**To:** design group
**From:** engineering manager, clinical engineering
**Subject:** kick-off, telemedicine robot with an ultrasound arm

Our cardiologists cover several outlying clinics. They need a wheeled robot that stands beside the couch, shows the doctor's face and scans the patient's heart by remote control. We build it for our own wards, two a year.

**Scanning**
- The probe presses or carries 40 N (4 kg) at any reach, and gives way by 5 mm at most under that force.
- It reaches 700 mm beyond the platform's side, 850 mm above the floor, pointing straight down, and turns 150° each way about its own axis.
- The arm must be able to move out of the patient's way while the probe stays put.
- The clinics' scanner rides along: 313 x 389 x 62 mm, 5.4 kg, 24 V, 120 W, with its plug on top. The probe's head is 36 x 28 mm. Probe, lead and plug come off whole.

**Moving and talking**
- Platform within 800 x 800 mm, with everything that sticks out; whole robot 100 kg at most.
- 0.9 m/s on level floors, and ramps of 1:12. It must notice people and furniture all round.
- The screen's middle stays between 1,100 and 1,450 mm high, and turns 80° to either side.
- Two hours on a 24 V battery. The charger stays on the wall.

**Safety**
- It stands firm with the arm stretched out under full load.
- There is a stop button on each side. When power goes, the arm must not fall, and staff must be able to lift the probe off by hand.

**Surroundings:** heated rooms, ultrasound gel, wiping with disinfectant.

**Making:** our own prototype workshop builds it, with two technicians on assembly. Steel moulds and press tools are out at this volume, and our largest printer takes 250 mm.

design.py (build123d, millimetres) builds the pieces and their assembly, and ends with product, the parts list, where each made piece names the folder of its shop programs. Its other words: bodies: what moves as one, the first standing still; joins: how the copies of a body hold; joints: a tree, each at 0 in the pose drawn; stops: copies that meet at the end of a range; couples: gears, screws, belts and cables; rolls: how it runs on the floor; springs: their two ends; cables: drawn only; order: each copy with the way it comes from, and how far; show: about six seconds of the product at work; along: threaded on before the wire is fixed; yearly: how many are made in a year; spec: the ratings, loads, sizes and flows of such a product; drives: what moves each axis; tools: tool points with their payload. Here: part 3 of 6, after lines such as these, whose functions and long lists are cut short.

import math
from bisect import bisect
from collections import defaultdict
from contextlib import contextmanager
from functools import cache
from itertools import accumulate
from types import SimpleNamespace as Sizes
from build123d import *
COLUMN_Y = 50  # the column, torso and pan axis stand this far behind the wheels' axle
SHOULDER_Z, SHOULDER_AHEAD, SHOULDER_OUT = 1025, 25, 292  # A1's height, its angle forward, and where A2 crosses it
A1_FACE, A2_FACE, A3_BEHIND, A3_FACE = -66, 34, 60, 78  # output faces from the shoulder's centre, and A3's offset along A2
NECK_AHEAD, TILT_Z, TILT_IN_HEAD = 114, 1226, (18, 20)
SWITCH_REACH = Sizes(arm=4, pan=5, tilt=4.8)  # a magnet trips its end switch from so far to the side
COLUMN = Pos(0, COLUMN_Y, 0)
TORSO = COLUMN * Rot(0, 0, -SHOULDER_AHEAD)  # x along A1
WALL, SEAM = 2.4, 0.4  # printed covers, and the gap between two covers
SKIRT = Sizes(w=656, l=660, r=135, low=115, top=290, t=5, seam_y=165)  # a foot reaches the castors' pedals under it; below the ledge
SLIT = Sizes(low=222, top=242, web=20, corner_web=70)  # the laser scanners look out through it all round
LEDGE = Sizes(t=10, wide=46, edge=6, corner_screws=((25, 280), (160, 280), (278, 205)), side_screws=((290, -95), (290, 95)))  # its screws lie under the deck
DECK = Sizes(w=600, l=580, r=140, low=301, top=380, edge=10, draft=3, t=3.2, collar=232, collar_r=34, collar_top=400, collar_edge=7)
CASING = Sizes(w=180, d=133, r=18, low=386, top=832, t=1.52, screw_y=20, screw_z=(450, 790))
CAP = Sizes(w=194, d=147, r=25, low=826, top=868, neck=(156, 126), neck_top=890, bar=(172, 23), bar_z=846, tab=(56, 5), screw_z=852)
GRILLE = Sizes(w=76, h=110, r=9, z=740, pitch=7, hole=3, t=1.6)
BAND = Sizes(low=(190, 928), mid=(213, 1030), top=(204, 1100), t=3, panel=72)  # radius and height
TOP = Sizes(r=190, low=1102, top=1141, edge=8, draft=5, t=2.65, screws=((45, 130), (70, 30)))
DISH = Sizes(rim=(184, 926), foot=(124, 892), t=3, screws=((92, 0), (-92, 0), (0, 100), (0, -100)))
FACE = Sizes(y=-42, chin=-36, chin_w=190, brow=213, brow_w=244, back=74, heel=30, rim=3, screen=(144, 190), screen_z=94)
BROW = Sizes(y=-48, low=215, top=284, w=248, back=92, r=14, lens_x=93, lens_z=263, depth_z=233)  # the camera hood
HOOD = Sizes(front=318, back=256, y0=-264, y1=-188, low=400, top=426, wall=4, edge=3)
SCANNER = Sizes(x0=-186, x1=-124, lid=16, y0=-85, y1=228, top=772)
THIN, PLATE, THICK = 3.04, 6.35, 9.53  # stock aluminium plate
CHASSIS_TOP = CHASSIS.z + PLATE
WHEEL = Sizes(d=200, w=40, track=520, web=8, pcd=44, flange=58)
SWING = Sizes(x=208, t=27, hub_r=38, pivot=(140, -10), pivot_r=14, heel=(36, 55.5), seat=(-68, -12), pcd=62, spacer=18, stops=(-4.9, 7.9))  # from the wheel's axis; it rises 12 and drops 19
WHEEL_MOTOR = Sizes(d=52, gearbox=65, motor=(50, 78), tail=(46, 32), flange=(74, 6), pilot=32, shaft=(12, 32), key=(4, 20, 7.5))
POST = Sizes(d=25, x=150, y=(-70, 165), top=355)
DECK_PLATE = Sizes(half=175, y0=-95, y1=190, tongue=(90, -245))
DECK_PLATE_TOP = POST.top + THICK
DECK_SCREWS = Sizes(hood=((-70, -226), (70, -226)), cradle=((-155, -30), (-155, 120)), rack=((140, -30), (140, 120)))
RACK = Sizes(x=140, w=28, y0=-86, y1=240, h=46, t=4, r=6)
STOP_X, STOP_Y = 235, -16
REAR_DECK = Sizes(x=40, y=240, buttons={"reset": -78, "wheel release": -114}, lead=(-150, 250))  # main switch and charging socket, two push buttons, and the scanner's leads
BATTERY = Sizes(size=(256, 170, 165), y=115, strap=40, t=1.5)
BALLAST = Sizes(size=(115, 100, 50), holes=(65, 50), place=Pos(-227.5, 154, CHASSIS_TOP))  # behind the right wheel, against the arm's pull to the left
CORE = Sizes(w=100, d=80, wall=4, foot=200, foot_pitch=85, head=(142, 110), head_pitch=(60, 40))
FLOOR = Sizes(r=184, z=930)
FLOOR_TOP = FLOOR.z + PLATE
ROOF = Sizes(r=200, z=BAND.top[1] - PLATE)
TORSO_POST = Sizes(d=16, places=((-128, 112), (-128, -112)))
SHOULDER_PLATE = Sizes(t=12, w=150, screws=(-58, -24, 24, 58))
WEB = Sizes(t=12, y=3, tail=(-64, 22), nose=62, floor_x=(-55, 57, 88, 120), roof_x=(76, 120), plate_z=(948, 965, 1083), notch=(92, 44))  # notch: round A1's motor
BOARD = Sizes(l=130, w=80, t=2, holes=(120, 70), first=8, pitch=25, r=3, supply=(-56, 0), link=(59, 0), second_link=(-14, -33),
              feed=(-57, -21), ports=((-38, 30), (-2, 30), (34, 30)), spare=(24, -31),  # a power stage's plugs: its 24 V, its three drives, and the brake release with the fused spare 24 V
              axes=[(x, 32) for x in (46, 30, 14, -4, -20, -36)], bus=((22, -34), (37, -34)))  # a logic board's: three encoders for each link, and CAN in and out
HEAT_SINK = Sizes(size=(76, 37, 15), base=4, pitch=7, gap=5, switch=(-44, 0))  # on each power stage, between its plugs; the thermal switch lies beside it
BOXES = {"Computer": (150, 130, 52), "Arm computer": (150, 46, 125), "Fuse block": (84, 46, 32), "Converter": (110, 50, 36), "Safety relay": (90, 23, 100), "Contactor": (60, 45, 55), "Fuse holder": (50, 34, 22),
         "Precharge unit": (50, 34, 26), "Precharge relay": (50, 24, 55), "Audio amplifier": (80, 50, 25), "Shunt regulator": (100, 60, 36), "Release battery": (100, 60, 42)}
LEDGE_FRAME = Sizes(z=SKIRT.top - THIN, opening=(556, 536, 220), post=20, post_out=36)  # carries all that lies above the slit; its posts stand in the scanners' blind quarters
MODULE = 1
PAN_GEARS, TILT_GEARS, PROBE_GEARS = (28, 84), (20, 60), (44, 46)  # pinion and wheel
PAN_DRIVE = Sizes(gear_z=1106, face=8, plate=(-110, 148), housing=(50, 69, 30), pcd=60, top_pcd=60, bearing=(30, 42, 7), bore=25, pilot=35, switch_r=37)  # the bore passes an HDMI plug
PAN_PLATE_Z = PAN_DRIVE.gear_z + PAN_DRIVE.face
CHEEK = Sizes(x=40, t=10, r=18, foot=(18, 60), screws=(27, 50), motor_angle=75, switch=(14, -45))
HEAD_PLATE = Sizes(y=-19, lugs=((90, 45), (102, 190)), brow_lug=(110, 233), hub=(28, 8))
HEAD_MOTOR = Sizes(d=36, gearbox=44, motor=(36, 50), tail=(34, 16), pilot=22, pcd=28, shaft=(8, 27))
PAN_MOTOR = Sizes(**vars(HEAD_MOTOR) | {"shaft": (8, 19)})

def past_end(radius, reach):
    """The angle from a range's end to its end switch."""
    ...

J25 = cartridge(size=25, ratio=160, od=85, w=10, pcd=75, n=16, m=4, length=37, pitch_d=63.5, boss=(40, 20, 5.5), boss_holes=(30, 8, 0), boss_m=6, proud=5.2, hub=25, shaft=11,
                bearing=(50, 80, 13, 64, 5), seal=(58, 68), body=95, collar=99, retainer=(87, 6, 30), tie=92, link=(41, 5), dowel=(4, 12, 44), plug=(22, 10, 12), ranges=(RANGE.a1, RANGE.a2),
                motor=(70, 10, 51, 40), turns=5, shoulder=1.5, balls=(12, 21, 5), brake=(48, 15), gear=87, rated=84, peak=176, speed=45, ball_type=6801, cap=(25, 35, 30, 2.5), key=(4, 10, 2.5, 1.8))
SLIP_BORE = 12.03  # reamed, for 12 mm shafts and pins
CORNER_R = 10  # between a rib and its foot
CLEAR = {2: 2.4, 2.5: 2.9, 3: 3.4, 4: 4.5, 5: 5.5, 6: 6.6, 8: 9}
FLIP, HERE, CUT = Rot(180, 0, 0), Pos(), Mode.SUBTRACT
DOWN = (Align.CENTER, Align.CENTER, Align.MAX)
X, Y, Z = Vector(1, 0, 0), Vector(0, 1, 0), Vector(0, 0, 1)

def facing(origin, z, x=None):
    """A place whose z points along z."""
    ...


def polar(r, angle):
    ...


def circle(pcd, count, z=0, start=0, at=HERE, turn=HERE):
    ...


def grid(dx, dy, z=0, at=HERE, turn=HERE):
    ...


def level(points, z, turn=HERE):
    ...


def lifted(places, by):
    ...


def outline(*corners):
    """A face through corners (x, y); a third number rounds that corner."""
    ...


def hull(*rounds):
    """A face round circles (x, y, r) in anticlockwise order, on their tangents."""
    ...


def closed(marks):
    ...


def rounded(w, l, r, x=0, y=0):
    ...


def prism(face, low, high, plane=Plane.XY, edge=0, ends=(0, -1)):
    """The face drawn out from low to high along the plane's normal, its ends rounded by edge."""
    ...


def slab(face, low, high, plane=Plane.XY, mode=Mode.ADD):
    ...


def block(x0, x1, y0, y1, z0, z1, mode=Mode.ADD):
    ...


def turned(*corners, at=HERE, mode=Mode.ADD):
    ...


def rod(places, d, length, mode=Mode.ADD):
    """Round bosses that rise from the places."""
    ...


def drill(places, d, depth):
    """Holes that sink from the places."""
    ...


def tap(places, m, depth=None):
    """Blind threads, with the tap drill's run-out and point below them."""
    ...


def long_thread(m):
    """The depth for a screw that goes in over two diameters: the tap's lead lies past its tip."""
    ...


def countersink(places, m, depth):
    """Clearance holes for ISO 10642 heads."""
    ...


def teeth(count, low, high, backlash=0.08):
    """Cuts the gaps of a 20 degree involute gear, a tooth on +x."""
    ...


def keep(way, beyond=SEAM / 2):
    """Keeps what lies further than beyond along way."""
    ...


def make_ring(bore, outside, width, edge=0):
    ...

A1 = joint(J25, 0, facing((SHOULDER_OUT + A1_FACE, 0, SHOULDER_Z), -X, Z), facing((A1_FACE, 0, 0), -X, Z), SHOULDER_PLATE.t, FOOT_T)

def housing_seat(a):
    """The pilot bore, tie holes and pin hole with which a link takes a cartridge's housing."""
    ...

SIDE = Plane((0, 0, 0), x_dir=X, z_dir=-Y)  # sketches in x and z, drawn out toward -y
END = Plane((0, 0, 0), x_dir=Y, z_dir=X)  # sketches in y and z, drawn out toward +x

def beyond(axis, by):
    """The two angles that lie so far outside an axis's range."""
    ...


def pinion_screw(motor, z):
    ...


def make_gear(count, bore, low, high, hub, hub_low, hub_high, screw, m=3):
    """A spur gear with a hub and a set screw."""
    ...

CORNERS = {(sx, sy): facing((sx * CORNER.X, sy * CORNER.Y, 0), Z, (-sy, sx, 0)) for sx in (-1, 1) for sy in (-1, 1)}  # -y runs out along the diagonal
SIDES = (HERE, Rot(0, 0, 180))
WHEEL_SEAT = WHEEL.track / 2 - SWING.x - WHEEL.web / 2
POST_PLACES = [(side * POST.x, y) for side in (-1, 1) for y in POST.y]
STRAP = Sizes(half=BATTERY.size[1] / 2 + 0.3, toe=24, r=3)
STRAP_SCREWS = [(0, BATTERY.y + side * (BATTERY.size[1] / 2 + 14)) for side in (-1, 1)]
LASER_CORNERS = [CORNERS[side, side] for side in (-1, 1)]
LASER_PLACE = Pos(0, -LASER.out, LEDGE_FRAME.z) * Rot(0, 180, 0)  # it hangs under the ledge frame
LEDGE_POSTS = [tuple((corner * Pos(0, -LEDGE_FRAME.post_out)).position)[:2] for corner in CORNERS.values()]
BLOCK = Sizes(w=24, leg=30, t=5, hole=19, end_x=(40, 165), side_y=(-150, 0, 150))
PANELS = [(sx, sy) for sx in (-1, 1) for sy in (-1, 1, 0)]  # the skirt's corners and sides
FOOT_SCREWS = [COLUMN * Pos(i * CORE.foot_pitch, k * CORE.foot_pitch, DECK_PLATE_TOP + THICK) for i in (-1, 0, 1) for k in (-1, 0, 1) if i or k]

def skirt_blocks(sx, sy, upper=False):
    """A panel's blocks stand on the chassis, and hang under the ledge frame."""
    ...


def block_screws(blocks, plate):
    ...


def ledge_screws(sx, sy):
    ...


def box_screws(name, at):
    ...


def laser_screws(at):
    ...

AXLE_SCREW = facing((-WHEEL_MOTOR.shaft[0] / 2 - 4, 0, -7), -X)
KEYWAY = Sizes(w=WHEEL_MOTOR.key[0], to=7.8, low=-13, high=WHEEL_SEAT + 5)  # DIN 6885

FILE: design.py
def make_wheel_axle():
    bore, flange = WHEEL_MOTOR.shaft[0], WHEEL_SEAT - 9
    with BuildPart() as axle:
        turned((bore, KEYWAY.low, 0.3), (20, KEYWAY.low, 0.5), (20, 24), (25, 24), (25, flange), (WHEEL.flange, flange, 0.5), (WHEEL.flange, WHEEL_SEAT, 0.5), (24.95, WHEEL_SEAT), (24.95, KEYWAY.high, 0.6), (bore, KEYWAY.high, 0.3))
        block(0, KEYWAY.to, -KEYWAY.w / 2, KEYWAY.w / 2, KEYWAY.low, KEYWAY.high, CUT)
        drill(circle(WHEEL.pcd, 4, WHEEL_SEAT, 45), 6, 9)
        drill(lifted([AXLE_SCREW], 1), 4, 6)
    return axle.part


def make_motor_spacer():
    with BuildPart() as spacer:
        turned((37, 0), (WHEEL_MOTOR.flange[0], 0, 0.5), (WHEEL_MOTOR.flange[0], -SWING.spacer, 0.5), (WHEEL_MOTOR.pilot, -SWING.spacer, 0.4), (WHEEL_MOTOR.pilot, -3), (37, -3))
        drill(circle(SWING.pcd, 4, 0, 45), CLEAR[5], SWING.spacer)
        drill([facing((-WHEEL_MOTOR.flange[0] / 2, 0, AXLE_SCREW.position.Z), -X)], 7, 22)  # for the set screw's key
    return spacer.part


def make_drive_wheel():
    mid, w = WHEEL_SEAT + WHEEL.web / 2, WHEEL.w / 2
    with BuildPart() as wheel:
        turned((25, WHEEL_SEAT), (150, WHEEL_SEAT), (162, mid - w), (WHEEL.d, mid - w, 4), (WHEEL.d, mid + w, 4), (162, mid + w), (150, WHEEL_SEAT + WHEEL.web), (25, WHEEL_SEAT + WHEEL.web))
        drill(circle(WHEEL.pcd, 4, WHEEL_SEAT + WHEEL.web, 45), CLEAR[6], WHEEL.web)
        drill(circle(104, 6, WHEEL_SEAT + WHEEL.web), 30, WHEEL.web)
    return wheel.part


def make_post(d, length, m, depth=None):
    with BuildPart() as post:
        turned((0, 0), (d, 0, 0.5), (d, length, 0.5), (0, length))
        tap([FLIP, Pos(0, 0, length)], m, depth)
    return post.part


def make_base_post():
    return make_post(POST.d, POST.top - CHASSIS_TOP, 8)


def make_deck_plate():
    p, (tongue, tip) = DECK_PLATE, DECK_PLATE.tongue
    with BuildPart() as plate:
        slab(outline((-p.half, p.y1, 20), (-p.half, p.y0, 20), (-tongue, p.y0 - 20, 20), (-tongue, tip, 15), (tongue, tip, 15), (tongue, p.y0 - 20, 20), (p.half, p.y0, 20), (p.half, p.y1, 20)), POST.top, DECK_PLATE_TOP)
        slab(rounded(110, 100, 15, 0, -150), POST.top, DECK_PLATE_TOP, mode=CUT)
        slab(rounded(76, 56, 10, 0, COLUMN_Y), POST.top, DECK_PLATE_TOP, mode=CUT)
        drill(level(POST_PLACES, DECK_PLATE_TOP), CLEAR[8], THICK)
        drill(lifted(FOOT_SCREWS, -THICK), 8, THICK)
        drill(level(DECK_SCREWS.hood + DECK_SCREWS.cradle + DECK_SCREWS.rack, DECK_PLATE_TOP), 4, THICK)
    return plate.part


def make_deck_spacer():
    return make_ring(CLEAR[4], 14, DECK.top - DECK.t - DECK_PLATE_TOP, 0.3)


def make_box(name):
    length, wide, high = BOXES[name]
    with BuildPart() as box:
        slab(rounded(length, wide, 3), 0, high)
        slab(rounded(length + 26, min(wide - 4, 30), 3), 0, 2)
        drill(box_screws(name, HERE), CLEAR[4], 2)
        if "omputer" in name:
            with Locations((0, 0, high)), GridLocations(0, 8, 1, int(wide / 8) - 1):
                Box(length, 4, 10, mode=CUT)  # cooling fins
    return box.part


def make_battery():
    length, wide, high = BATTERY.size
    with BuildPart() as battery:
        add(prism(rounded(length, wide, 6), 0, high, edge=3, ends=(-1,)))
        rod(level(((-100, -60), (100, -60)), high), 16, 10)
    return battery.part


def make_battery_strap():
    half, high, t, r = STRAP.half, BATTERY.size[2], BATTERY.t, STRAP.r
    toe = half + STRAP.toe
    with BuildPart() as strap:
        slab(outline((-toe, 0), (-half, 0, r + t), (-half, high, r), (half, high, r), (half, 0, r + t), (toe, 0), (toe, t), (half + t, t, r), (half + t, high + t, r + t), (-half - t, high + t, r + t), (-half - t, t, r), (-toe, t)),
             -BATTERY.strap / 2, BATTERY.strap / 2, END)
        drill([Pos(x, y - BATTERY.y, t) for x, y in STRAP_SCREWS], CLEAR[4], t)
    return strap.part


def make_laser_scanner():
    with BuildPart() as scanner:
        slab(rounded(50, 50, 4), 0, 40)
        slab(rounded(74, 20, 4), 0, 3)
        turned((0, 40), (46, 40), (40, 70, 3), (0, 70))
        drill(laser_screws(HERE), CLEAR[4], 3)
    return scanner.part


def make_ledge_post():
    return make_post(LEDGE_FRAME.post, LEDGE_FRAME.z - CHASSIS_TOP, 6, long_thread(6))


def make_ledge_frame():
    """Backs the skirt above the slit all round, and carries the ledges and the laser scanners."""
    with BuildPart() as frame:
        slab(rounded(SKIRT.w - 2 * SKIRT.t - SEAM, SKIRT.l - 2 * SKIRT.t - SEAM, SKIRT.r - SKIRT.t), LEDGE_FRAME.z, SKIRT.top)
        slab(rounded(*LEDGE_FRAME.opening), LEDGE_FRAME.z, SKIRT.top, mode=CUT)
        drill(level(LEDGE_POSTS, SKIRT.top), CLEAR[6], THIN)
        drill([corner * hole for corner in LASER_CORNERS for hole in lifted(laser_screws(LASER_PLACE), -3)], 4, THIN)
        for panel in PANELS:
            countersink(block_screws(skirt_blocks(*panel, True), THIN), 4, THIN)
            drill(lifted(ledge_screws(*panel), -LEDGE.t), 4, THIN)
    return frame.part


def make_board():
    with BuildPart() as board:
        slab(rounded(BOARD.l, BOARD.w, BOARD.r), 0, BOARD.t)
        drill(grid(*BOARD.holes, BOARD.t), 3.2, BOARD.t)
    return board.part


def make_heat_sink():
    length, wide, high = HEAT_SINK.size
    with BuildPart() as sink:
        block(-length / 2, length / 2, -wide / 2, wide / 2, 0, high)
        with Locations((0, 0, high)), GridLocations(0, HEAT_SINK.pitch, 1, 5):
            Box(length, HEAT_SINK.gap, high - HEAT_SINK.base, align=DOWN, mode=CUT)
    return sink.part


def make_thermal_switch():
    with BuildPart() as switch:
        slab(rounded(8, 16, 1), 0, 4)
    return switch.part


def make_ballast():
    length, wide, high = BALLAST.size
    with BuildPart() as ballast:
        slab(rounded(length, wide, 1), 0, high)
        tap(grid(*BALLAST.holes, turn=FLIP), 6)
    return ballast.part


# ---------------------------------------------------------------- platform covers
def skirt_ring(outer, inner, low, high):
    slab(rounded(SKIRT.w - 2 * outer, SKIRT.l - 2 * outer, SKIRT.r - outer), low, high)
    slab(rounded(SKIRT.w - 2 * inner, SKIRT.l - 2 * inner, SKIRT.r - inner), low, high, mode=CUT)


def make_skirt_corner(side):
    """A front corner; turned half round it is the other side's rear one. Side -1 stands before a laser scanner, and has no web there."""
    with BuildPart() as slit:
        block(side * SLIT.web, side * SKIRT.w, -SKIRT.l, 0 if side < 0 else -SKIRT.seam_y - SLIT.web, SLIT.low, SLIT.top)
        if side > 0:
            add(CORNERS[1, -1] * prism(outline((0, 0), (-SLIT.corner_web, -2 * SKIRT.r), (SLIT.corner_web, -2 * SKIRT.r)), 0, SKIRT.top), mode=CUT)
    with BuildPart() as panel:
        skirt_ring(0, SKIRT.t, SKIRT.low, SKIRT.top)
        keep(X * side)
        keep(-Y, SKIRT.seam_y + SEAM / 2)
        add(slit.part, mode=CUT)
    return panel.part


def make_skirt_side():
    with BuildPart() as panel:
        block(SKIRT.w / 2 - SKIRT.t, SKIRT.w / 2, SEAM / 2 - SKIRT.seam_y, SKIRT.seam_y - SEAM / 2, SKIRT.low, SKIRT.top)
        for k in (*range(-5, -1), *range(2, 6)):  # vents
            slab(rounded(6, 24, 2.9, 18 * k, 170), 0, SKIRT.w, END, CUT)
        for y0, y1 in ((1.5 * SLIT.web - SKIRT.seam_y, -1.5 * SLIT.web), (0, SKIRT.l)):  # open toward the nearer scanner
            block(0, SKIRT.w, y0, y1, SLIT.low, SLIT.top, CUT)
    return panel.part


def make_ledge(side):
    """Side 1 or -1: over a front corner; 0: over a side panel."""
    with BuildPart() as ledge:
        add(prism(rounded(SKIRT.w, SKIRT.l, SKIRT.r), SKIRT.top, SKIRT.top + LEDGE.t, edge=LEDGE.edge, ends=(-1,)))
        slab(rounded(SKIRT.w - 2 * LEDGE.wide, SKIRT.l - 2 * LEDGE.wide - 24, SKIRT.r - 10), SKIRT.top, SKIRT.top + LEDGE.t, mode=CUT)
        countersink(ledge_screws(side or 1, -abs(side)), 4, LEDGE.t)
        keep(X * (side or 1))
        if side:
            keep(-Y, SKIRT.seam_y + SEAM / 2)
        else:
            keep(Y, SEAM / 2 - SKIRT.seam_y)
            keep(-Y, SEAM / 2 - SKIRT.seam_y)
    return ledge.part


def make_skirt_block():
    with BuildPart() as piece:
        block(0, BLOCK.leg, -BLOCK.w / 2, BLOCK.w / 2, 0, BLOCK.t)
        block(0, BLOCK.t, -BLOCK.w / 2, BLOCK.w / 2, 0, BLOCK.leg)
        drill([Pos(BLOCK.hole, 0, BLOCK.t)], 4, BLOCK.t)
    return piece.part


def drafted(w, l, r, low, high, edge, draft, y=0):
    lean = (high - low) * math.tan(math.radians(draft))
    solid = Solid.make_loft([(Pos(0, 0, z) * rounded(w - 2 * by, l - 2 * by, r - by, 0, y)).outer_wire() for z, by in ((low, 0), (high, lean))], ruled=True)
    return solid.fillet(edge, solid.edges().group_by(Axis.Z)[-1])


@cache
def deck_body(wall, below=0):
    """The deck's outside, or with a wall the form that it is drawn over."""
    grow = below * math.tan(math.radians(DECK.draft)) - wall
    tray = drafted(DECK.w + 2 * grow, DECK.l + 2 * grow, DECK.r + grow, DECK.low - below, DECK.top - wall, DECK.edge - wall, DECK.draft)
    collar = drafted(DECK.collar - 2 * wall, DECK.collar - 2 * wall, DECK.collar_r - wall, DECK.top - 6, DECK.collar_top - wall, DECK.collar_edge - wall, 5, COLUMN_Y)
    return tray.fuse(collar)


def column_opening():
    return rounded(CASING.w + 5, CASING.d + 5, CASING.r + 2.5, 0, COLUMN_Y)


def deck_holes(side):
    return [p for p in DECK_SCREWS.hood + DECK_SCREWS.cradle + DECK_SCREWS.rack if p[0] * side > 0]


def make_deck(side):
    with BuildPart() as deck:
        add(deck_body(0).cut(deck_body(DECK.t, 1)))
        keep(X * side)
        slab(column_opening(), DECK.top, DECK.collar_top + 1, mode=CUT)
        drill(level([(side * STOP_X, STOP_Y), (side * REAR_DECK.x, REAR_DECK.y)], DECK.top), 22.3, DECK.t)
        drill(level(deck_holes(side), DECK.top), CLEAR[4], DECK.t)
        if side > 0:
            drill([Pos(*LOW_CAMERA.lead, DECK.top)], 18, DECK.t)  # passes the low camera's USB plug
        else:
            drill([Pos(*REAR_DECK.lead, DECK.top)], 20, DECK.t)
            drill(level([(x, REAR_DECK.y) for x in REAR_DECK.buttons.values()], DECK.top), 22.3, DECK.t)
    return deck.part


def make_stop_body():
    with BuildPart() as body:
        turned((0, -13), (22, -13), (22, 0), (29.5, 0), (29.5, 9, 1), (18.3, 9), (18.3, 2), (0, 2))
    return body.part


def make_stop_head():
    with BuildPart() as head:
        add(prism(Face(Wire.make_circle(20)), 15, 31, edge=6, ends=(-1,)))
        rod([Pos(0, 0, 7)], 18, 8)
    return head.part


def make_stop_nut():
    with BuildPart() as nut:
        turned((22, -DECK.t), (29, -DECK.t), (29, -DECK.t - 6), (22, -DECK.t - 6))
    return nut.part


def make_rear_fitting(d, depth):
    """The body of a unit that comes from below the deck, and takes a nut on top."""
    with BuildPart() as body:
        turned((0, -DECK.t - depth), (d, -DECK.t - depth, 2), (d, -DECK.t), (22, -DECK.t), (22, 7, 0.6), (16.2, 7), (16.2, -3), (0, -3))
    return body.part


def make_main_switch_knob():
    with BuildPart() as knob:
        turned((0, -2.9), (16, -2.9), (16, 10, 1), (0, 10))
        slab(rounded(20, 6, 2), 10, 24)
    return knob.part


def make_button_cap():
    with BuildPart() as cap:
        turned((0, -0.8), (16, -0.8), (16, 9, 1), (0, 9))
    return cap.part


def make_grommet(hole, bore, panel):
    """It is pushed in until its barb catches; the panel's upper face lies on z = 0."""
    with BuildPart() as grommet:
        turned((bore, 2, 0.4), (hole + 4, 2, 0.6), (hole + 4, 0), (hole, 0), (hole, -panel), (hole + 1.2, -panel), (hole - 1, -panel - 3), (bore, -panel - 3, 0.4))
    return grommet.part


def make_stop_contacts():
    with BuildPart() as contacts:
        slab(rounded(29.5, 29.5, 2), -19, -13)
        with Locations((0, 0, -19)), GridLocations(10, 0, 2, 1):
            Box(9.7, 38, 28, align=DOWN)
    return contacts.part


HOOD_Y = (HOOD.y0 + HOOD.y1) / 2
HOOD_SCREWS = [facing((side * 88, HOOD.y1, HOOD.low + 9), Y) for side in (-1, 1)]
LOW_CAMERA = Sizes(size=(130, 16, 18), y=HOOD.y0 + HOOD.wall + 9, lead=(30, HOOD.y1 - 25))


def hood_outline(wall):
    return outline((wall * 1.5 - HOOD.front / 2, HOOD.y0 + wall, 5), (HOOD.front / 2 - wall * 1.5, HOOD.y0 + wall, 5), (HOOD.back / 2 - wall / 2, HOOD.y1 - wall, 5), (wall / 2 - HOOD.back / 2, HOOD.y1 - wall, 5))


def make_camera_hood():
    with BuildPart() as hood:
        add(prism(hood_outline(0), HOOD.low, HOOD.top, edge=HOOD.edge, ends=(-1,)))
        slab(rounded(198, HOOD.y1 - HOOD.y0 - 2 * HOOD.wall, 6, 0, HOOD_Y), HOOD.low, HOOD.top - HOOD.wall, mode=CUT)
        drill([facing((x, HOOD.y0, HOOD.low + 11), -Y) for x in (-40, 0, 30)], 9, HOOD.wall)  # lenses
        drill(HOOD_SCREWS, CLEAR[3], HOOD.wall)
    return hood.part


def make_camera_foot():
    """Lifts the hood off the deck; its screws also hold the deck's front."""
    with BuildPart() as foot:
        slab(rounded(168, 50, 10, 0, HOOD_Y + 4), DECK.top, HOOD.low - 4)
        slab(rounded(204, 72, 8, 0, HOOD_Y), HOOD.low - 4, HOOD.low)
        for place in HOOD_SCREWS:
            slab(rounded(12, 12, 5, place.position.X, HOOD.y1 - HOOD.wall - 6), HOOD.low, HOOD.low + 15)
        slab(rounded(112, 26, 8, 0, HOOD_Y + 10), DECK.top, HOOD.low, mode=CUT)
        drill(level(DECK_SCREWS.hood, HOOD.low), CLEAR[4], HOOD.low - DECK.top)
        drill(level(DECK_SCREWS.hood, HOOD.low), 8, HOOD.low - DECK.top - 5)
        drill(lifted(HOOD_SCREWS, -HOOD.wall), 2.3, 9)
    return foot.part


def make_low_camera():
    with BuildPart() as camera:
        slab(rounded(*LOW_CAMERA.size[:2], 3, 0, LOW_CAMERA.y), HOOD.low, HOOD.low + LOW_CAMERA.size[2])
    return camera.part


def make_rack():
    """The clear holder on the left of the deck."""
    y0, y1, top, t, r = RACK.y0, RACK.y1, DECK.top + RACK.h, RACK.t, RACK.r
    with BuildPart() as rack:
        slab(outline((y0, top), (y0, DECK.top, r + t), (y1, DECK.top, r + t), (y1, top), (y1 - t, top), (y1 - t, DECK.top + t, r), (y0 + t, DECK.top + t, r), (y0 + t, top)), RACK.x - RACK.w / 2, RACK.x + RACK.w / 2, END)
        drill(level(DECK_SCREWS.rack, DECK.top + t), CLEAR[4], t)
    return rack.part


CRADLE = Sizes(outer=26, inner=298, r=3.2, y0=-70, y1=215, pad=(100, 50, 3))  # it fits the tumbler; its inner leg, behind the scanner
CRADLE_PADS = [Pos(SCANNER.x1, y, DECK.top + CRADLE.inner - 40) for y in (0, 145)]
SCANNER_LOW = DECK.top + THIN


def make_cradle():
    x0, x1, z, t, r = SCANNER.x0 - 0.5, SCANNER.x1 + CRADLE.pad[2], DECK.top, THIN, CRADLE.r
    with BuildPart() as cradle:
        slab(outline((x0 - t, z + CRADLE.outer), (x0 - t, z, r + t), (x1 + t, z, r + t), (x1 + t, z + CRADLE.inner), (x1, z + CRADLE.inner), (x1, z + t, r), (x0, z + t, r), (x0, z + CRADLE.outer)), -CRADLE.y1, -CRADLE.y0, SIDE)
        countersink(level(DECK_SCREWS.cradle, z + t), 4, t)
    return cradle.part


def make_scanner_pad():
    with BuildPart() as pad:
        slab(rounded(*CRADLE.pad[:2], 4), 0, CRADLE.pad[2], END)
    return pad.part


def make_scanner_body():
    s = SCANNER
    with BuildPart() as body:
        add(prism(rounded(s.y1 - s.y0, s.top - SCANNER_LOW, 14, (s.y0 + s.y1) / 2, (s.top + SCANNER_LOW) / 2), s.x0 + s.lid + 8, s.x1, END, 6))
    return body.part


def make_scanner_lid():
    s = SCANNER
    with BuildPart() as lid:
        add(prism(rounded(s.y1 - s.y0, s.top - SCANNER_LOW, 14, (s.y0 + s.y1) / 2, (s.top + SCANNER_LOW) / 2), s.x0, s.x0 + s.lid, END, 5))
    return lid.part


def make_scanner_screen():
    s = SCANNER
    with BuildPart() as screen:
        slab(rounded(s.y1 - s.y0 - 4, s.top - SCANNER_LOW - 4, 12, (s.y0 + s.y1) / 2, (s.top + SCANNER_LOW) / 2), s.x0 + s.lid, s.x0 + s.lid + 8, END)
    return screen.part


PLUG_X = SCANNER.x1 - 19


def make_probe_plug():
    with BuildPart() as plug:
        add(prism(outline((-62, SCANNER.top), (120, SCANNER.top), (120, SCANNER.top + 42, 8), (-62, SCANNER.top + 56, 8)), PLUG_X - 13, PLUG_X + 13, END))
        rod([facing((PLUG_X, -62, SCANNER.top + 42), -Y)], 18, 18)
    return plug.part


# ---------------------------------------------------------------- column
CORE_LOW, CORE_TOP = DECK_PLATE_TOP + THICK, FLOOR.z - THICK
CASING_FEET = {sy: [facing((sx * CORE.w / 2, sy * CASING.screw_y, z), X * sx) for sx in (-1, 1) for z in CASING.screw_z] for sy in (-1, 1)}
CAP_FEET = [facing((sx * CORE.w / 2, 0, CAP.screw_z), X * sx) for sx in (-1, 1)]
CASING_STANDOFF = (CASING.w - CORE.w) / 2
HEAD_SCREWS = grid(2 * CORE.head_pitch[0], 2 * CORE.head_pitch[1], FLOOR_TOP)
SPEAKER_LEAD = facing((0, -CORE.d / 2, GRILLE.z - 70), -Y)
ENABLE = facing((0, CASING.d / 2, 800), Y)  # the button that enables the wrist's release, inside the rear casing
ENABLE_LEAD = facing((0, CORE.d / 2, ENABLE.position.Z - 60), Y)
CASING_FRONT = -CASING.d / 2 - CASING.t


def make_column_core():
    with BuildPart() as core:
        slab(rounded(CORE.w, CORE.d, CORE.wall + 1), CORE_LOW, CORE_TOP)
        slab(rounded(CORE.w - 2 * CORE.wall, CORE.d - 2 * CORE.wall, 1), CORE_LOW, CORE_TOP, mode=CUT)
        drill(CASING_FEET[1] + CASING_FEET[-1] + CAP_FEET, 4, CORE.wall)
        drill([SPEAKER_LEAD, ENABLE_LEAD], 12, CORE.wall)
    return core.part


def make_column_foot():
    with BuildPart() as foot:
        slab(rounded(CORE.foot, CORE.foot, 14), DECK_PLATE_TOP, CORE_LOW)
        slab(rounded(76, 56, 10), DECK_PLATE_TOP, CORE_LOW, mode=CUT)
        drill([COLUMN.inverse() * place for place in FOOT_SCREWS], CLEAR[8], THICK)
    return foot.part


def make_column_head():
    with BuildPart() as head:
        slab(rounded(*CORE.head, 10), CORE_TOP, FLOOR.z)
        slab(rounded(76, 56, 10), CORE_TOP, FLOOR.z, mode=CUT)
        drill(lifted(HEAD_SCREWS, -PLATE), 8, THICK)
    return head.part


def make_casing(side):
    """Side -1 is the front, with the loudspeaker's window; the rear has the enabling button."""
    t = CASING.t
    with BuildPart() as casing:
        slab(rounded(CASING.w + 2 * t, CASING.d + 2 * t, CASING.r + t), CASING.low, CASING.top)
        slab(rounded(CASING.w, CASING.d, CASING.r), CASING.low, CASING.top, mode=CUT)
        keep(Y * side)
        rod(CASING_FEET[side], CLEAR[4], 60, CUT)
        if side < 0:
            slab(rounded(GRILLE.w, GRILLE.h, GRILLE.r, 0, GRILLE.z), 0, 90, SIDE, CUT)
        else:
            rod([ENABLE], 22.3, t, CUT)
    return casing.part


ON_GRILLE = facing((0, -CASING.d / 2, GRILLE.z), -Y)
SPEAKER_SCREWS = [Pos(0, side * 45, -10) * FLIP for side in (-1, 1)]


def make_grille():
    with BuildPart() as grille:
        slab(rounded(GRILLE.w - SEAM, GRILLE.h - SEAM, GRILLE.r), 0, GRILLE.t)
        slab(rounded(GRILLE.w + 14, GRILLE.h + 14, GRILLE.r + 7), -8, 0)
        slab(rounded(GRILLE.w - 14, 76, 4), -8, 0, mode=CUT)
        with GridLocations(GRILLE.pitch, GRILLE.pitch, 8, 10):
            Hole(GRILLE.hole / 2)
        drill(lifted(SPEAKER_SCREWS, -2), 2.3, 8.4)
    return grille.part


def make_speaker():
    with BuildPart() as speaker:
        slab(rounded(66, 102, 10), -10, -8)
        turned((0, -10), (62, -10), (36, -18), (36, -25), (0, -25))
        drill(SPEAKER_SCREWS, 3.4, 2)
    return speaker.part


def cap_window(grow):
    return prism(rounded(CAP.bar[0] + 2 * grow, CAP.bar[1] + 2 * grow, CAP.bar[1] / 2 - 1 + grow, 0, CAP.bar_z), 0, CAP.d, SIDE)


def make_column_cap():
    t = CASING.t + 0.3
    with BuildPart() as cap:
        add(prism(rounded(CAP.w, CAP.d, CAP.r), CAP.low, CAP.top, edge=4, ends=(-1,)))
        slab(rounded(*CAP.neck, 16), CAP.top, CAP.neck_top)
        slab(outline((-CAP.tab[0] / 2, CAP.low), (4 - CAP.tab[0] / 2, CAP.low - CAP.tab[1], 3), (CAP.tab[0] / 2 - 4, CAP.low - CAP.tab[1], 3), (CAP.tab[0] / 2, CAP.low)), CASING.d / 2 + t, CAP.d / 2, SIDE)
        slab(rounded(CAP.neck[0] - 6, CAP.neck[1] - 6, 13), CAP.low, CAP.neck_top, mode=CUT)
        slab(rounded(CASING.w + 0.1, CASING.d, CASING.r), CAP.low, CAP.top - 4, mode=CUT)
        slab(rounded(CASING.w + 2 * t, CASING.d + 2 * t, CASING.r + t), CAP.low, CASING.top, mode=CUT)
        add(cap_window(0.2).cut(prism(rounded(CAP.w - 5, CAP.d - 5, CAP.r - 2.5), CAP.low, CAP.top)), mode=CUT)
        rod(CAP_FEET, CLEAR[4], 60, CUT)
        rod(lifted(CAP_FEET, CASING_STANDOFF + 3), 8.4, 20, CUT)
    return cap.part


def make_column_window():
    with BuildPart() as window:
        slab(rounded(CAP.w, CAP.d, CAP.r), CAP.low, CAP.top)
        slab(rounded(CAP.w - 4.9, CAP.d - 4.9, CAP.r - 2.45), CAP.low, CAP.top, mode=CUT)
        add(cap_window(0), mode=Mode.INTERSECT)
        keep(-Y, CAP.d / 2 - 6.4)  # blunts the two ends
    return window.part


# ---------------------------------------------------------------- torso; its inside
A1_MOUNT = SHOULDER_OUT + A1_FACE + J25.face - J25.mount

PLATE_SCREWS = [(A1_MOUNT - SHOULDER_PLATE.t / 2, y) for y in SHOULDER_PLATE.screws]
WEB_FLOOR_SCREWS, WEB_ROOF_SCREWS = level([(x, WEB.y) for x in WEB.floor_x], FLOOR.z, FLIP), level([(x, WEB.y) for x in WEB.roof_x], ROOF.z + PLATE)
WEB_PLATE_SCREWS = [facing((A1_MOUNT, WEB.y, z), X) for z in WEB.plate_z]
TORSO_STACKS = [Pos(22, side * 112, FLOOR_TOP) * SIDES[side > 0] for side in (-1, 1)]
ARM_COMPUTER = Pos(-118, 0, FLOOR_TOP) * Rot(0, 0, 90)
BAND_BLOCK_R = 174
BAND_BLOCKS = {side: (42 * side, 128 * side) for side in (-1, 1)}  # their angles on the front and the rear half
PANEL_FEET = [(polar(BAND_BLOCK_R, angle)) for angle in (-12, 12)]
PAN_CENTRES, TILT_CENTRES = (MODULE * sum(pair) / 2 for pair in (PAN_GEARS, TILT_GEARS))
ON_PAN_MOTOR = Pos(-PAN_CENTRES, 0, ROOF.z)
PAN_SWITCHES = [Pos(*polar(PAN_DRIVE.switch_r, end), ROOF.z + PLATE - 4) for end in beyond("pan", past_end(PAN_DRIVE.switch_r, SWITCH_REACH.pan))]
PAN_MAGNET = Pos(*polar(PAN_DRIVE.switch_r, -SHOULDER_AHEAD), PAN_DRIVE.gear_z)
IN_TORSO = TORSO.inverse() * COLUMN
KNOB_PLACE = Rot(0, 0, 207) * facing((BAND.mid[0], 0, 1016), X)
HARNESS_HOLE = (55, 985)
HOLDER_PLACE = Rot(0, 0, -28)
HOLDER_PEG = facing((204, 0, 947), X)


@cache
def band_body(wall, past=0):
    """The band's outside, or with a wall its inside, drawn on past its two rims."""
    arc = Edge.make_three_point_arc(*(Vector(*p) for p in (BAND.low, BAND.mid, BAND.top)))
    centre, r = arc.arc_center, arc.radius - wall
    at = lambda z: Vector(centre.X + math.sqrt(r * r - (z - centre.Y) ** 2), z)
    low, high = BAND.low[1] - past, BAND.top[1] + past
    return Solid.revolve(Plane.XZ * closed([[Vector(0, low)], [at(low), at(BAND.mid[1]), at(high)], [Vector(0, high)]]), 360, Axis.Z)


def band_form(side):
    """What a half of the band is drawn over: its inside, with sloping ends."""
    (low, high), past = (BAND.low[1], BAND.top[1]), 8
    return band_body(BAND.t, 30) & prism(outline((side * 55, low - past - 15), (side * 55, high + past + 15), (side * 220, high + past), (side * 220, low - past)), -250, 250, END)


def make_band(side):
    """Side -1 is the front half."""
    with BuildPart() as band:
        add(band_body(0).cut(band_body(BAND.t, 1)))
        keep(Y * side, BAND.panel + SEAM / 2)
        if side < 0:
            drill(lifted([KNOB_PLACE], 1), 12.2, 8)
            drill([HOLDER_PLACE * HOLDER_PEG], 8.5, 16)
    return band.part


def make_band_panel(shoulder):
    """Closes the band at the shoulder, or opposite it as a service hatch."""
    with BuildPart() as panel:
        add(band_body(0).cut(band_body(BAND.t, 1).cut(Solid.make_box(60, 2 * BAND.panel - 50, 5, Plane((BAND_BLOCK_R - 10, 25 - BAND.panel, FLOOR_TOP))))))
        keep(X, 100)
        keep(Y, SEAM / 2 - BAND.panel)
        keep(-Y, SEAM / 2 - BAND.panel)
        drill(level(PANEL_FEET, FLOOR_TOP + 5), CLEAR[4], 5)
        if shoulder:
            rod([facing((180, 0, SHOULDER_Z), X)], J25.collar + 3, 60, CUT)
            rod([facing((180, *HARNESS_HOLE), X)], 24, 60, CUT)
        else:
            for k in range(-2, 3):  # vents
                slab(rounded(5, 70, 2.4, 14 * k, 1020), 180, 240, END, CUT)
    return panel.part


def make_band_block():
    with BuildPart() as piece:
        block(BAND_BLOCK_R - 7, 230, -12, 12, FLOOR_TOP, FLOOR_TOP + 5)
        block(BAND_BLOCK_R + 7, 230, -12, 12, FLOOR_TOP, FLOOR_TOP + 30)
        add(band_body(BAND.t + 0.05), mode=Mode.INTERSECT)
        drill([Pos(BAND_BLOCK_R, 0, FLOOR_TOP + 5)], CLEAR[4], 5)
    return piece.part


def make_cable_knob():
    with BuildPart() as knob:
        turned((0, -4), (12, -4, 0.5), (12, 0), (16, 0), (16, 22), (34, 22, 1.5), (34, 28, 1.5), (0, 28))
    return knob.part


def make_lead_holder():
    """The white fitting under the band."""
    with BuildPart() as holder:
        add(prism(rounded(32, 52, 5, 0, 931), 216, 232, END, 3))
        rod([Pos(224, -6, 955)], 12, 24)
        block(180, 218, -11, 11, 936, 955)
        add(band_body(-0.28), mode=CUT)
        rod([HOLDER_PEG * FLIP], 8.2, 13)
        for side in (-1, 1):
            rod([facing((214, side * 24, 931), X)], 22, 20, CUT)
    return holder.part


def make_torso_floor():
    top = lambda places: [Pos(p.position.X, p.position.Y, FLOOR_TOP) for p in places]
    with BuildPart() as floor:
        rod([Pos(0, 0, FLOOR.z)], 2 * FLOOR.r, PLATE)
        add(IN_TORSO * prism(rounded(76, 56, 10), FLOOR.z, FLOOR_TOP), mode=CUT)
        drill([IN_TORSO * place for place in HEAD_SCREWS], CLEAR[8], PLATE)
        drill(level(PLATE_SCREWS + list(TORSO_POST.places), FLOOR_TOP), CLEAR[6], PLATE)
        drill(top([IN_TORSO * place for place in level(DISH.screws, 0)] + box_screws("Arm computer", ARM_COMPUTER) + level([(s * x, y) for x, y in PANEL_FEET for s in (-1, 1)], 0)
                  + level([polar(BAND_BLOCK_R, a) for a in BAND_BLOCKS[1] + BAND_BLOCKS[-1]], 0)), 4, PLATE)
        countersink(WEB_FLOOR_SCREWS, 6, PLATE)
        drill([hole for stack in TORSO_STACKS for hole in grid(*BOARD.holes, at=stack)], 3, PLATE)
    return floor.part


def make_torso_roof():
    top = ROOF.z + PLATE
    with BuildPart() as roof:
        rod([Pos(0, 0, ROOF.z)], 2 * ROOF.r, PLATE)
        for side in (-1, 1):
            slab(rounded(170, 84, 30, 0, side * 106), ROOF.z, top, mode=CUT)
        drill([Pos(0, 0, top)], PAN_DRIVE.housing[0] + 0.2, PLATE)
        drill(circle(PAN_DRIVE.pcd, 4, top, 45), 4, PLATE)
        drill(lifted(PAN_SWITCHES, 4), 4.1, PLATE)
        drill(level([polar(BAND_BLOCK_R, a) for a in BAND_BLOCKS[1] + BAND_BLOCKS[-1]] + [(-x, y) for x, y in PANEL_FEET], top), 10, PLATE)  # a long key reaches the band's screws
        drill([ON_PAN_MOTOR * Pos(0, 0, PLATE)], HEAD_MOTOR.pilot + 0.2, PLATE)
        drill(circle(HEAD_MOTOR.pcd, 4, PLATE, 45, ON_PAN_MOTOR), CLEAR[3], PLATE)
        drill(level(PLATE_SCREWS + list(TORSO_POST.places), top) + WEB_ROOF_SCREWS, CLEAR[6], PLATE)
    return roof.part


def make_harness_bush():
    """Grips the arm's sleeve in the shoulder plate; its flange lies inside."""
    with BuildPart() as bush:
        turned((19.4, 2, 0.6), (30, 2, 0.6), (30, 0), (24.2, 0), (24.2, -SHOULDER_PLATE.t, 0.8), (19.4, -SHOULDER_PLATE.t, 0.6))
    return bush.part


def make_torso_post():
    return make_post(TORSO_POST.d, ROOF.z - FLOOR_TOP, 6)


def make_shoulder_plate():
    with BuildPart() as plate:
        slab(rounded(SHOULDER_PLATE.w, ROOF.z - FLOOR_TOP, 2, 0, (ROOF.z + FLOOR_TOP) / 2), A1_MOUNT - SHOULDER_PLATE.t, A1_MOUNT, END)
        housing_seat(A1)
        drill([facing((A1_MOUNT, *HARNESS_HOLE), X)], 24, SHOULDER_PLATE.t)
        countersink(WEB_PLATE_SCREWS, 6, SHOULDER_PLATE.t)
        tap(level(PLATE_SCREWS, ROOF.z) + level(PLATE_SCREWS, FLOOR_TOP, FLIP), 6)
    return plate.part


def make_shoulder_web():
    """The shear wall that takes the arm's moment from the shoulder plate back across the column's head."""
    face, (tail, low), (notch, half) = A1_MOUNT - SHOULDER_PLATE.t, WEB.tail, WEB.notch
    with BuildPart() as web:
        slab(outline((tail, FLOOR_TOP, 1), (face, FLOOR_TOP, 1), (face, SHOULDER_Z - half, 1), (notch, SHOULDER_Z - half, CORNER_R), (notch, SHOULDER_Z + half, CORNER_R), (face, SHOULDER_Z + half, 1),
                     (face, ROOF.z, 1), (WEB.nose, ROOF.z, 4), (-10, FLOOR_TOP + low + 20, 60), (tail, FLOOR_TOP + low, 4)), -WEB.y - WEB.t / 2, WEB.t / 2 - WEB.y, SIDE)
        drill([facing((55, WEB.y + WEB.t / 2, FLOOR_TOP + 55), Y)], 44, WEB.t)  # cables
        tap(lifted(WEB_FLOOR_SCREWS + WEB_ROOF_SCREWS, -PLATE) + lifted(WEB_PLATE_SCREWS, -SHOULDER_PLATE.t), 6, 16)
    return web.part


@cache
def dish_body(wall, past=0):
    (r1, z1), (r0, z0) = DISH.rim, DISH.foot
    slope = (r1 - r0) / (z1 - z0)
    wide = lambda z: r0 + slope * (z - z0) - wall * math.hypot(1, slope)
    return Solid.revolve(Plane.XZ * outline((0, z0 + wall), (wide(z0 + wall), z0 + wall, 24 - wall), (wide(z1 + past), z1 + past), (0, z1 + past)), 360, Axis.Z)


def dish_opening():
    return rounded(CORE.head[0] + 4, CORE.head[1] + 4, 12)


def make_dish():
    with BuildPart() as dish:
        add(dish_body(0).cut(dish_body(DISH.t, 1)))
        slab(dish_opening(), DISH.foot[1], DISH.rim[1], mode=CUT)
        drill(level(DISH.screws, DISH.foot[1], FLIP), CLEAR[4], DISH.t)
    return dish.part


# ---------------------------------------------------------------- neck
PAN_TOP = ROOF.z + PLATE  # the upper bearing's top
PAN_LOW = PAN_TOP - PAN_DRIVE.housing[2]
PAN_PLATE_TOP = PAN_PLATE_Z + PLATE
CHEEK_LOW = PAN_PLATE_TOP - TILT_Z
TILT_MOTOR = polar(TILT_CENTRES, CHEEK.motor_angle)  # behind and above the tilt axis
ON_TILT_MOTOR = facing((-CHEEK.x, *TILT_MOTOR), -X, (0, *polar(1, CHEEK.motor_angle)))
ON_TILT = facing((0, 0, 0), -X, Y)
TILT_GEAR_Z = CHEEK.x + CHEEK.t + 2
HUB_FACE = HEAD_PLATE.y - TILT_IN_HEAD[0]
HUB_SCREWS = [facing((sx * HEAD_PLATE.hub[0], HUB_FACE - THIN, sz * HEAD_PLATE.hub[1]), -Y) for sx in (-1, 1) for sz in (-1, 1)]
TILT_SWITCHES = [facing((CHEEK.x + 4, *polar(CHEEK.switch[0], CHEEK.switch[1] + end)), -X) for end in beyond("tilt", past_end(CHEEK.switch[0], SWITCH_REACH.tilt))]
TILT_MAGNET = facing((CHEEK.x - 2 - 3, *polar(*CHEEK.switch)), X)
HUB_SET_SCREWS = [facing((x, 6 - 1 + 8, 0), Y) for x in (-15, 15)]


def make_pan_housing():
    (d, flange, _), (_, seat, wide) = PAN_DRIVE.housing, PAN_DRIVE.bearing
    with BuildPart() as housing:
        turned((seat, PAN_LOW, 0.3), (d, PAN_LOW, 0.5), (d, ROOF.z - 5), (flange, ROOF.z - 5, 0.5), (flange, ROOF.z, 0.3), (d, ROOF.z), (d, PAN_TOP, 0.5),
               (seat, PAN_TOP, 0.3), (seat, PAN_TOP - wide), (seat - 3, PAN_TOP - wide), (seat - 3, PAN_LOW + wide), (seat, PAN_LOW + wide))
        drill(circle(PAN_DRIVE.pcd, 4, ROOF.z, 45), CLEAR[4], 5)
    return housing.part


def make_pan_spindle():
    """Hollow for the head's cables; its gear is cut on it."""
    low, tip, z = PAN_LOW - 8, MODULE * (PAN_GEARS[1] + 2), PAN_DRIVE.gear_z
    d, pilot = PAN_DRIVE.bearing[0], PAN_DRIVE.pilot - 0.2
    with BuildPart() as spindle:
        turned((PAN_DRIVE.bore, low, 0.8), (d, low, 0.5), (d, PAN_TOP), (d + 3, PAN_TOP), (d + 3, z), (tip, z), (tip, PAN_PLATE_Z), (pilot, PAN_PLATE_Z), (pilot, PAN_PLATE_Z + 3, 0.5), (PAN_DRIVE.bore, PAN_PLATE_Z + 3, 0.8))
        teeth(PAN_GEARS[1], z, PAN_PLATE_Z)
        drill(circle(PAN_DRIVE.top_pcd, 4, PAN_PLATE_Z, 45), 5, PAN_DRIVE.face)
        drill(lifted([PAN_MAGNET], PAN_DRIVE.face), 4.1, PAN_DRIVE.face)
    return spindle.part


PAN_PINION_Z = PAN_DRIVE.gear_z - ROOF.z
PAN_PINION_SCREW = pinion_screw(PAN_MOTOR, PAN_PINION_Z - 3.5)


def make_pan_pinion():
    return make_gear(PAN_GEARS[0], HEAD_MOTOR.shaft[0], PAN_PINION_Z - 0.5, PAN_PINION_Z + 7, 17, PAN_PINION_Z - 7, PAN_PINION_Z - 0.5, PAN_PINION_SCREW)


def cheek_screws(side):
    return [Pos(side * (CHEEK.x + CHEEK.t / 2), y, CHEEK_LOW) * FLIP for y in CHEEK.screws]


def make_pan_plate():
    front, rear = PAN_DRIVE.plate
    with BuildPart() as plate:
        slab(outline((-60, front, 10), (60, front, 10), (82, 30, 30), (58, rear, 15), (-58, rear, 15), (-82, 30, 30)), PAN_PLATE_Z, PAN_PLATE_TOP)
        slab(rounded(70, 60, 15, 0, 88), PAN_PLATE_Z, PAN_PLATE_TOP, mode=CUT)
        drill([Pos(0, 0, PAN_PLATE_TOP)], PAN_DRIVE.pilot, PLATE)
        drill(circle(PAN_DRIVE.top_pcd, 4, PAN_PLATE_TOP, 45), CLEAR[5], PLATE)
        drill([Pos(0, -NECK_AHEAD, TILT_Z - PLATE) * place for side in (-1, 1) for place in cheek_screws(side)], CLEAR[5], PLATE)
        drill(level([(side * x, y) for x, y in TOP.screws for side in (-1, 1)], PAN_PLATE_TOP), 4, PLATE)
    return plate.part


def make_cheek(side):
    """Side -1 carries the tilt motor."""
    (y0, y1), x0 = CHEEK.foot, side * (CHEEK.x + CHEEK.t / 2) - CHEEK.t / 2
    rounds = ((y0 + 1, CHEEK_LOW + 1, 1), (y1 - 1, CHEEK_LOW + 1, 1), *([(*TILT_MOTOR, 20)] if side < 0 else []), (0, 0, CHEEK.r))
    with BuildPart() as cheek:
        slab(hull(*rounds), x0, x0 + CHEEK.t, END)
        drill([facing((side * CHEEK.x, 0, 0), X * -side)], 21, 5)
        drill([facing((side * CHEEK.x, 0, 0), X * -side)], 19, CHEEK.t)
        tap(cheek_screws(side), 5)
        if side < 0:
            rod([ON_TILT_MOTOR], HEAD_MOTOR.pilot, 2.5, CUT)
            rod([ON_TILT_MOTOR], 12.5, CHEEK.t, CUT)
            countersink(circle(HEAD_MOTOR.pcd, 4, CHEEK.t, 45, ON_TILT_MOTOR), 3, CHEEK.t)
        else:
            drill(lifted(TILT_SWITCHES, 4), 4.1, CHEEK.t)
    return cheek.part


TILT_SHAFT = Sizes(d=12.01, low=-CHEEK.x - CHEEK.t, high=TILT_GEAR_Z + 16)
TILT_WHEEL_SCREW = facing((6 - 1 + 6, 0, TILT_GEAR_Z + 12), X)


def make_tilt_shaft():
    d, low, high = TILT_SHAFT.d, TILT_SHAFT.low, TILT_SHAFT.high
    with BuildPart() as shaft:
        turned((0, low), (d, low, 0.6), (d, high, 0.6), (0, high))
        block(5, 9, -9, 9, -20, 20, CUT)
        block(5, 9, -9, 9, TILT_GEAR_Z + 7, high, CUT)
    return shaft.part


def make_tilt_wheel():
    return make_gear(TILT_GEARS[1], SLIP_BORE, TILT_GEAR_Z, TILT_GEAR_Z + 8, 24, TILT_GEAR_Z + 8, TILT_GEAR_Z + 16, TILT_WHEEL_SCREW, 4)


TILT_PINION_Z = TILT_GEAR_Z - CHEEK.x
TILT_PINION_SCREW = pinion_screw(HEAD_MOTOR, TILT_PINION_Z + 12)


def make_tilt_pinion():
    return make_gear(TILT_GEARS[0], HEAD_MOTOR.shaft[0], TILT_PINION_Z - 0.5, TILT_PINION_Z + 8.5, 16, TILT_PINION_Z + 8.5, TILT_PINION_Z + 15, TILT_PINION_SCREW)


def make_tilt_hub():
    with BuildPart() as hub:
        slab(rounded(2 * CHEEK.x - 4, 14 - HUB_FACE, 2, 0, (14 + HUB_FACE) / 2), -14, 14)
        rod([facing((-CHEEK.x, 0, 0), X)], SLIP_BORE, 2 * CHEEK.x, CUT)
        tap(lifted(HUB_SCREWS, -THIN), 4, 8)
        drill(lifted(HUB_SET_SCREWS, 1), 5, 10)
        drill(lifted([TILT_MAGNET], 3), 4.1, 3)
    return hub.part


@cache
def top_body(wall, below=0):
    lean = math.tan(math.radians(TOP.draft))
    wide = lambda z: TOP.r - wall - lean * (z - TOP.low)
    low, high = TOP.low - below, TOP.top - wall
    return Solid.revolve(Plane.XZ * outline((0, low), (wide(low), low), (wide(high), high, TOP.edge - wall), (0, high)), 360, Axis.Z)


def neck_opening():
    return rounded(2 * (CHEEK.x + CHEEK.t + 2), CHEEK.foot[1] - CHEEK.foot[0] + 12, 4, 0, sum(CHEEK.foot) / 2 - 5 - NECK_AHEAD)


def make_torso_top(side):
    """Half of the white cover that turns with the head."""
    with BuildPart() as top:
        add(top_body(0).cut(top_body(TOP.t, 1)))
        keep(X * side)
        slab(neck_opening(), TOP.top - 6, TOP.top, mode=CUT)
        drill(level([(side * x, y) for x, y in TOP.screws], TOP.top), CLEAR[4], TOP.t)
    return top.part


# ---------------------------------------------------------------- head; its back and inside
PLATE_FRONT = HEAD_PLATE.y - THIN
VESA = [facing((sx * 37.5, HEAD_PLATE.y, FACE.screen_z + sz * 37.5), Y) for sx in (-1, 1) for sz in (-1, 1)]  # VESA 75
CAMERA_SCREWS = {z: [facing((side * 50, HEAD_PLATE.y, z), Y) for side in (-1, 1)] for z in (BROW.depth_z, BROW.lens_z)}
LUG_SEAT = HEAD_PLATE.y + 3
SHELL_LUGS = {side: [facing((side * x, LUG_SEAT, z), Y) for x, z in HEAD_PLATE.lugs] for side in (-1, 1)}
BROW_LUGS = [facing((side * HEAD_PLATE.brow_lug[0], LUG_SEAT, HEAD_PLATE.brow_lug[1]), Y) for side in (-1, 1)]


def face_outline(by, top=0):
    return outline((by - FACE.chin_w / 2, FACE.chin + by, 10 - by), (FACE.chin_w / 2 - by, FACE.chin + by, 10 - by), (FACE.brow_w / 2 - by, FACE.brow + top), (by - FACE.brow_w / 2, FACE.brow + top))


def make_head_plate():
    with BuildPart() as plate:
        slab(outline((-92, 4, 6), (92, 4, 6), (114, 214), (116, BROW.top - 12, 8), (-116, BROW.top - 12, 8), (-114, 214)), -HEAD_PLATE.y, -PLATE_FRONT, SIDE)
        for w, h, z in ((50, 50, FACE.screen_z), (150, 50, 176), (60, 16, 248)):
            slab(rounded(w, h, 7, 0, z), -HEAD_PLATE.y, -PLATE_FRONT, SIDE, CUT)
        countersink([Pos(0, *TILT_IN_HEAD) * place for place in HUB_SCREWS], 4, THIN)
        drill(VESA, CLEAR[4], THIN)
        drill(CAMERA_SCREWS[BROW.depth_z] + CAMERA_SCREWS[BROW.lens_z], CLEAR[3], THIN)
        drill(SHELL_LUGS[1] + SHELL_LUGS[-1] + BROW_LUGS, 3, LUG_SEAT - PLATE_FRONT)
    return plate.part


def lugs(places, outer):
    """Screw lugs behind the head plate, and holes in the back through which a key reaches them."""
    for place in places:
        x, _, z = place.position
        add(Solid.make_box(40, 12, 12, Plane((x - 6 if x > 0 else x - 34, HEAD_PLATE.y, z - 6))) & outer)
    drill(places, CLEAR[3], 3)
    rod(places, 6.4, 120, CUT)


def head_body(wall):
    y0, top = FACE.y - wall, FACE.brow + wall
    side = outline((y0, FACE.chin - 9), (FACE.heel - 9 - wall, FACE.chin - 9 + wall * 0.4), (FACE.back - wall, 4 + wall * 0.4, 20 - wall), (BROW.back - 4 - wall, top), (y0, top))
    with BuildPart() as body:
        slab(face_outline(wall, wall), -BROW.back, -y0, SIDE)
        slab(side, -FACE.brow_w, FACE.brow_w, END, Mode.INTERSECT)
    return body.part


def make_head_shell(side):
    with BuildPart() as shell:
        add(head_body(0).cut(head_body(WALL)))
        block(1.5 - FACE.brow_w / 2, FACE.brow_w / 2 - 1.5, FACE.y, FACE.y + 9, FACE.brow - FACE.rim + 0.2, FACE.brow)  # the rim over the screen
        lugs(SHELL_LUGS[side], head_body(1))
        block(-CHEEK.x - CHEEK.t - 2, CHEEK.x + CHEEK.t + 2, -33, 100, -50, 14, CUT)  # the neck
        keep(X * side)
    return shell.part


def make_bezel():
    with BuildPart() as bezel:
        slab(face_outline(FACE.rim, -FACE.rim), -FACE.y - 3, -FACE.y, SIDE)
        slab(rounded(FACE.screen[0] + 0.6, FACE.screen[1] + 0.6, 1, 0, FACE.screen_z), 0, 60, SIDE, CUT)
    return bezel.part


def make_monitor():
    with BuildPart() as monitor:
        slab(rounded(FACE.screen[0] + 18, FACE.screen[1] + 22, 4, 0, FACE.screen_z), -PLATE_FRONT, -FACE.y - 3, SIDE)
        slab(rounded(*FACE.screen, 1, 0, FACE.screen_z), -FACE.y - 3, -FACE.y - 0.8, SIDE)
        drill(lifted(VESA, -THIN), 4, 8)
    return monitor.part


def brow_outline(by, low=0):
    return outline((by - BROW.w / 2, BROW.low + low), (BROW.w / 2 - by, BROW.low + low), (BROW.w / 2 - by, BROW.top - by, BROW.r - by), (by - BROW.w / 2, BROW.top - by, BROW.r - by))


def brow_body(wall):
    with BuildPart() as body:
        slab(brow_outline(wall, 0), wall - BROW.back, wall - BROW.y, SIDE)
        fillet([e for e in body.edges().group_by(Axis.Y)[-1] if e.center().Z > BROW.low + 1], 12 - wall)
    return body.part


def make_head_hood():
    with BuildPart() as hood:
        add(brow_body(0).cut(brow_body(3)))
        block(3 - BROW.w / 2, BROW.w / 2 - 3, BROW.y + 3, BROW.y + 9, BROW.low, BROW.low + 1.5, CUT)
        lugs(BROW_LUGS, brow_body(1))
        slab(rounded(9, 34, 4.4, -102, 14), BROW.top - 5, BROW.top, mode=CUT)  # microphone port
    return hood.part


def make_visor():
    with BuildPart() as visor:
        slab(brow_outline(3 + SEAM), -BROW.y - 3, -BROW.y, SIDE)  # a seam's room at each side takes up the printed hood's scatter
        drill([facing((side * BROW.lens_x, BROW.y, BROW.lens_z), -Y) for side in (-1, 1)], 27, 3)
        drill([facing((x, BROW.y, BROW.depth_z), -Y) for x in (-62, -8, 22)], 14, 3)
    return visor.part


def make_stereo_camera():
    with BuildPart() as camera:
        slab(rounded(2 * BROW.lens_x + 30, 28, 13, 0, BROW.lens_z), -PLATE_FRONT, -BROW.y - 3, SIDE)
        for side in (-1, 1):
            turned((0, 0), (26, 0), (26, 3.5, 0.6), (22, 3.5), (20, 2), (0, 2.6), at=facing((side * BROW.lens_x, BROW.y + 3, BROW.lens_z), -Y))
        drill(lifted(CAMERA_SCREWS[BROW.lens_z], -THIN), 3, 7)
    return camera.part


def make_depth_camera():
    with BuildPart() as camera:
        slab(rounded(180, 24, 6, 0, BROW.depth_z), -PLATE_FRONT, -BROW.y - 3, SIDE)
        drill(lifted(CAMERA_SCREWS[BROW.depth_z], -THIN), 3, 7)
    return camera.part


# ---------------------------------------------------------------- placing pieces, in the order of assembly
PLACES, BODIES, STEPS = defaultdict(list), defaultdict(list), [[]]
JOINS, JOINTS, COUPLES, DRIVES, STOPS, SPRINGS, WHEELS = [], [], [], [], [], [], []
SCREW_STANDARDS = {"Cap": "ISO4762", "Button": "ISO7380", "Countersunk": "ISO10642", "Set": "ISO4026"}
# Screws of arm, neck and wheel units go in with medium threadlocker, and those of the reducers are class 12.9; neither is listed
SCREW_LENGTHS = (6, 8, 10, 12, 16, 20, 25, 30, 35)
SCREWS = {}
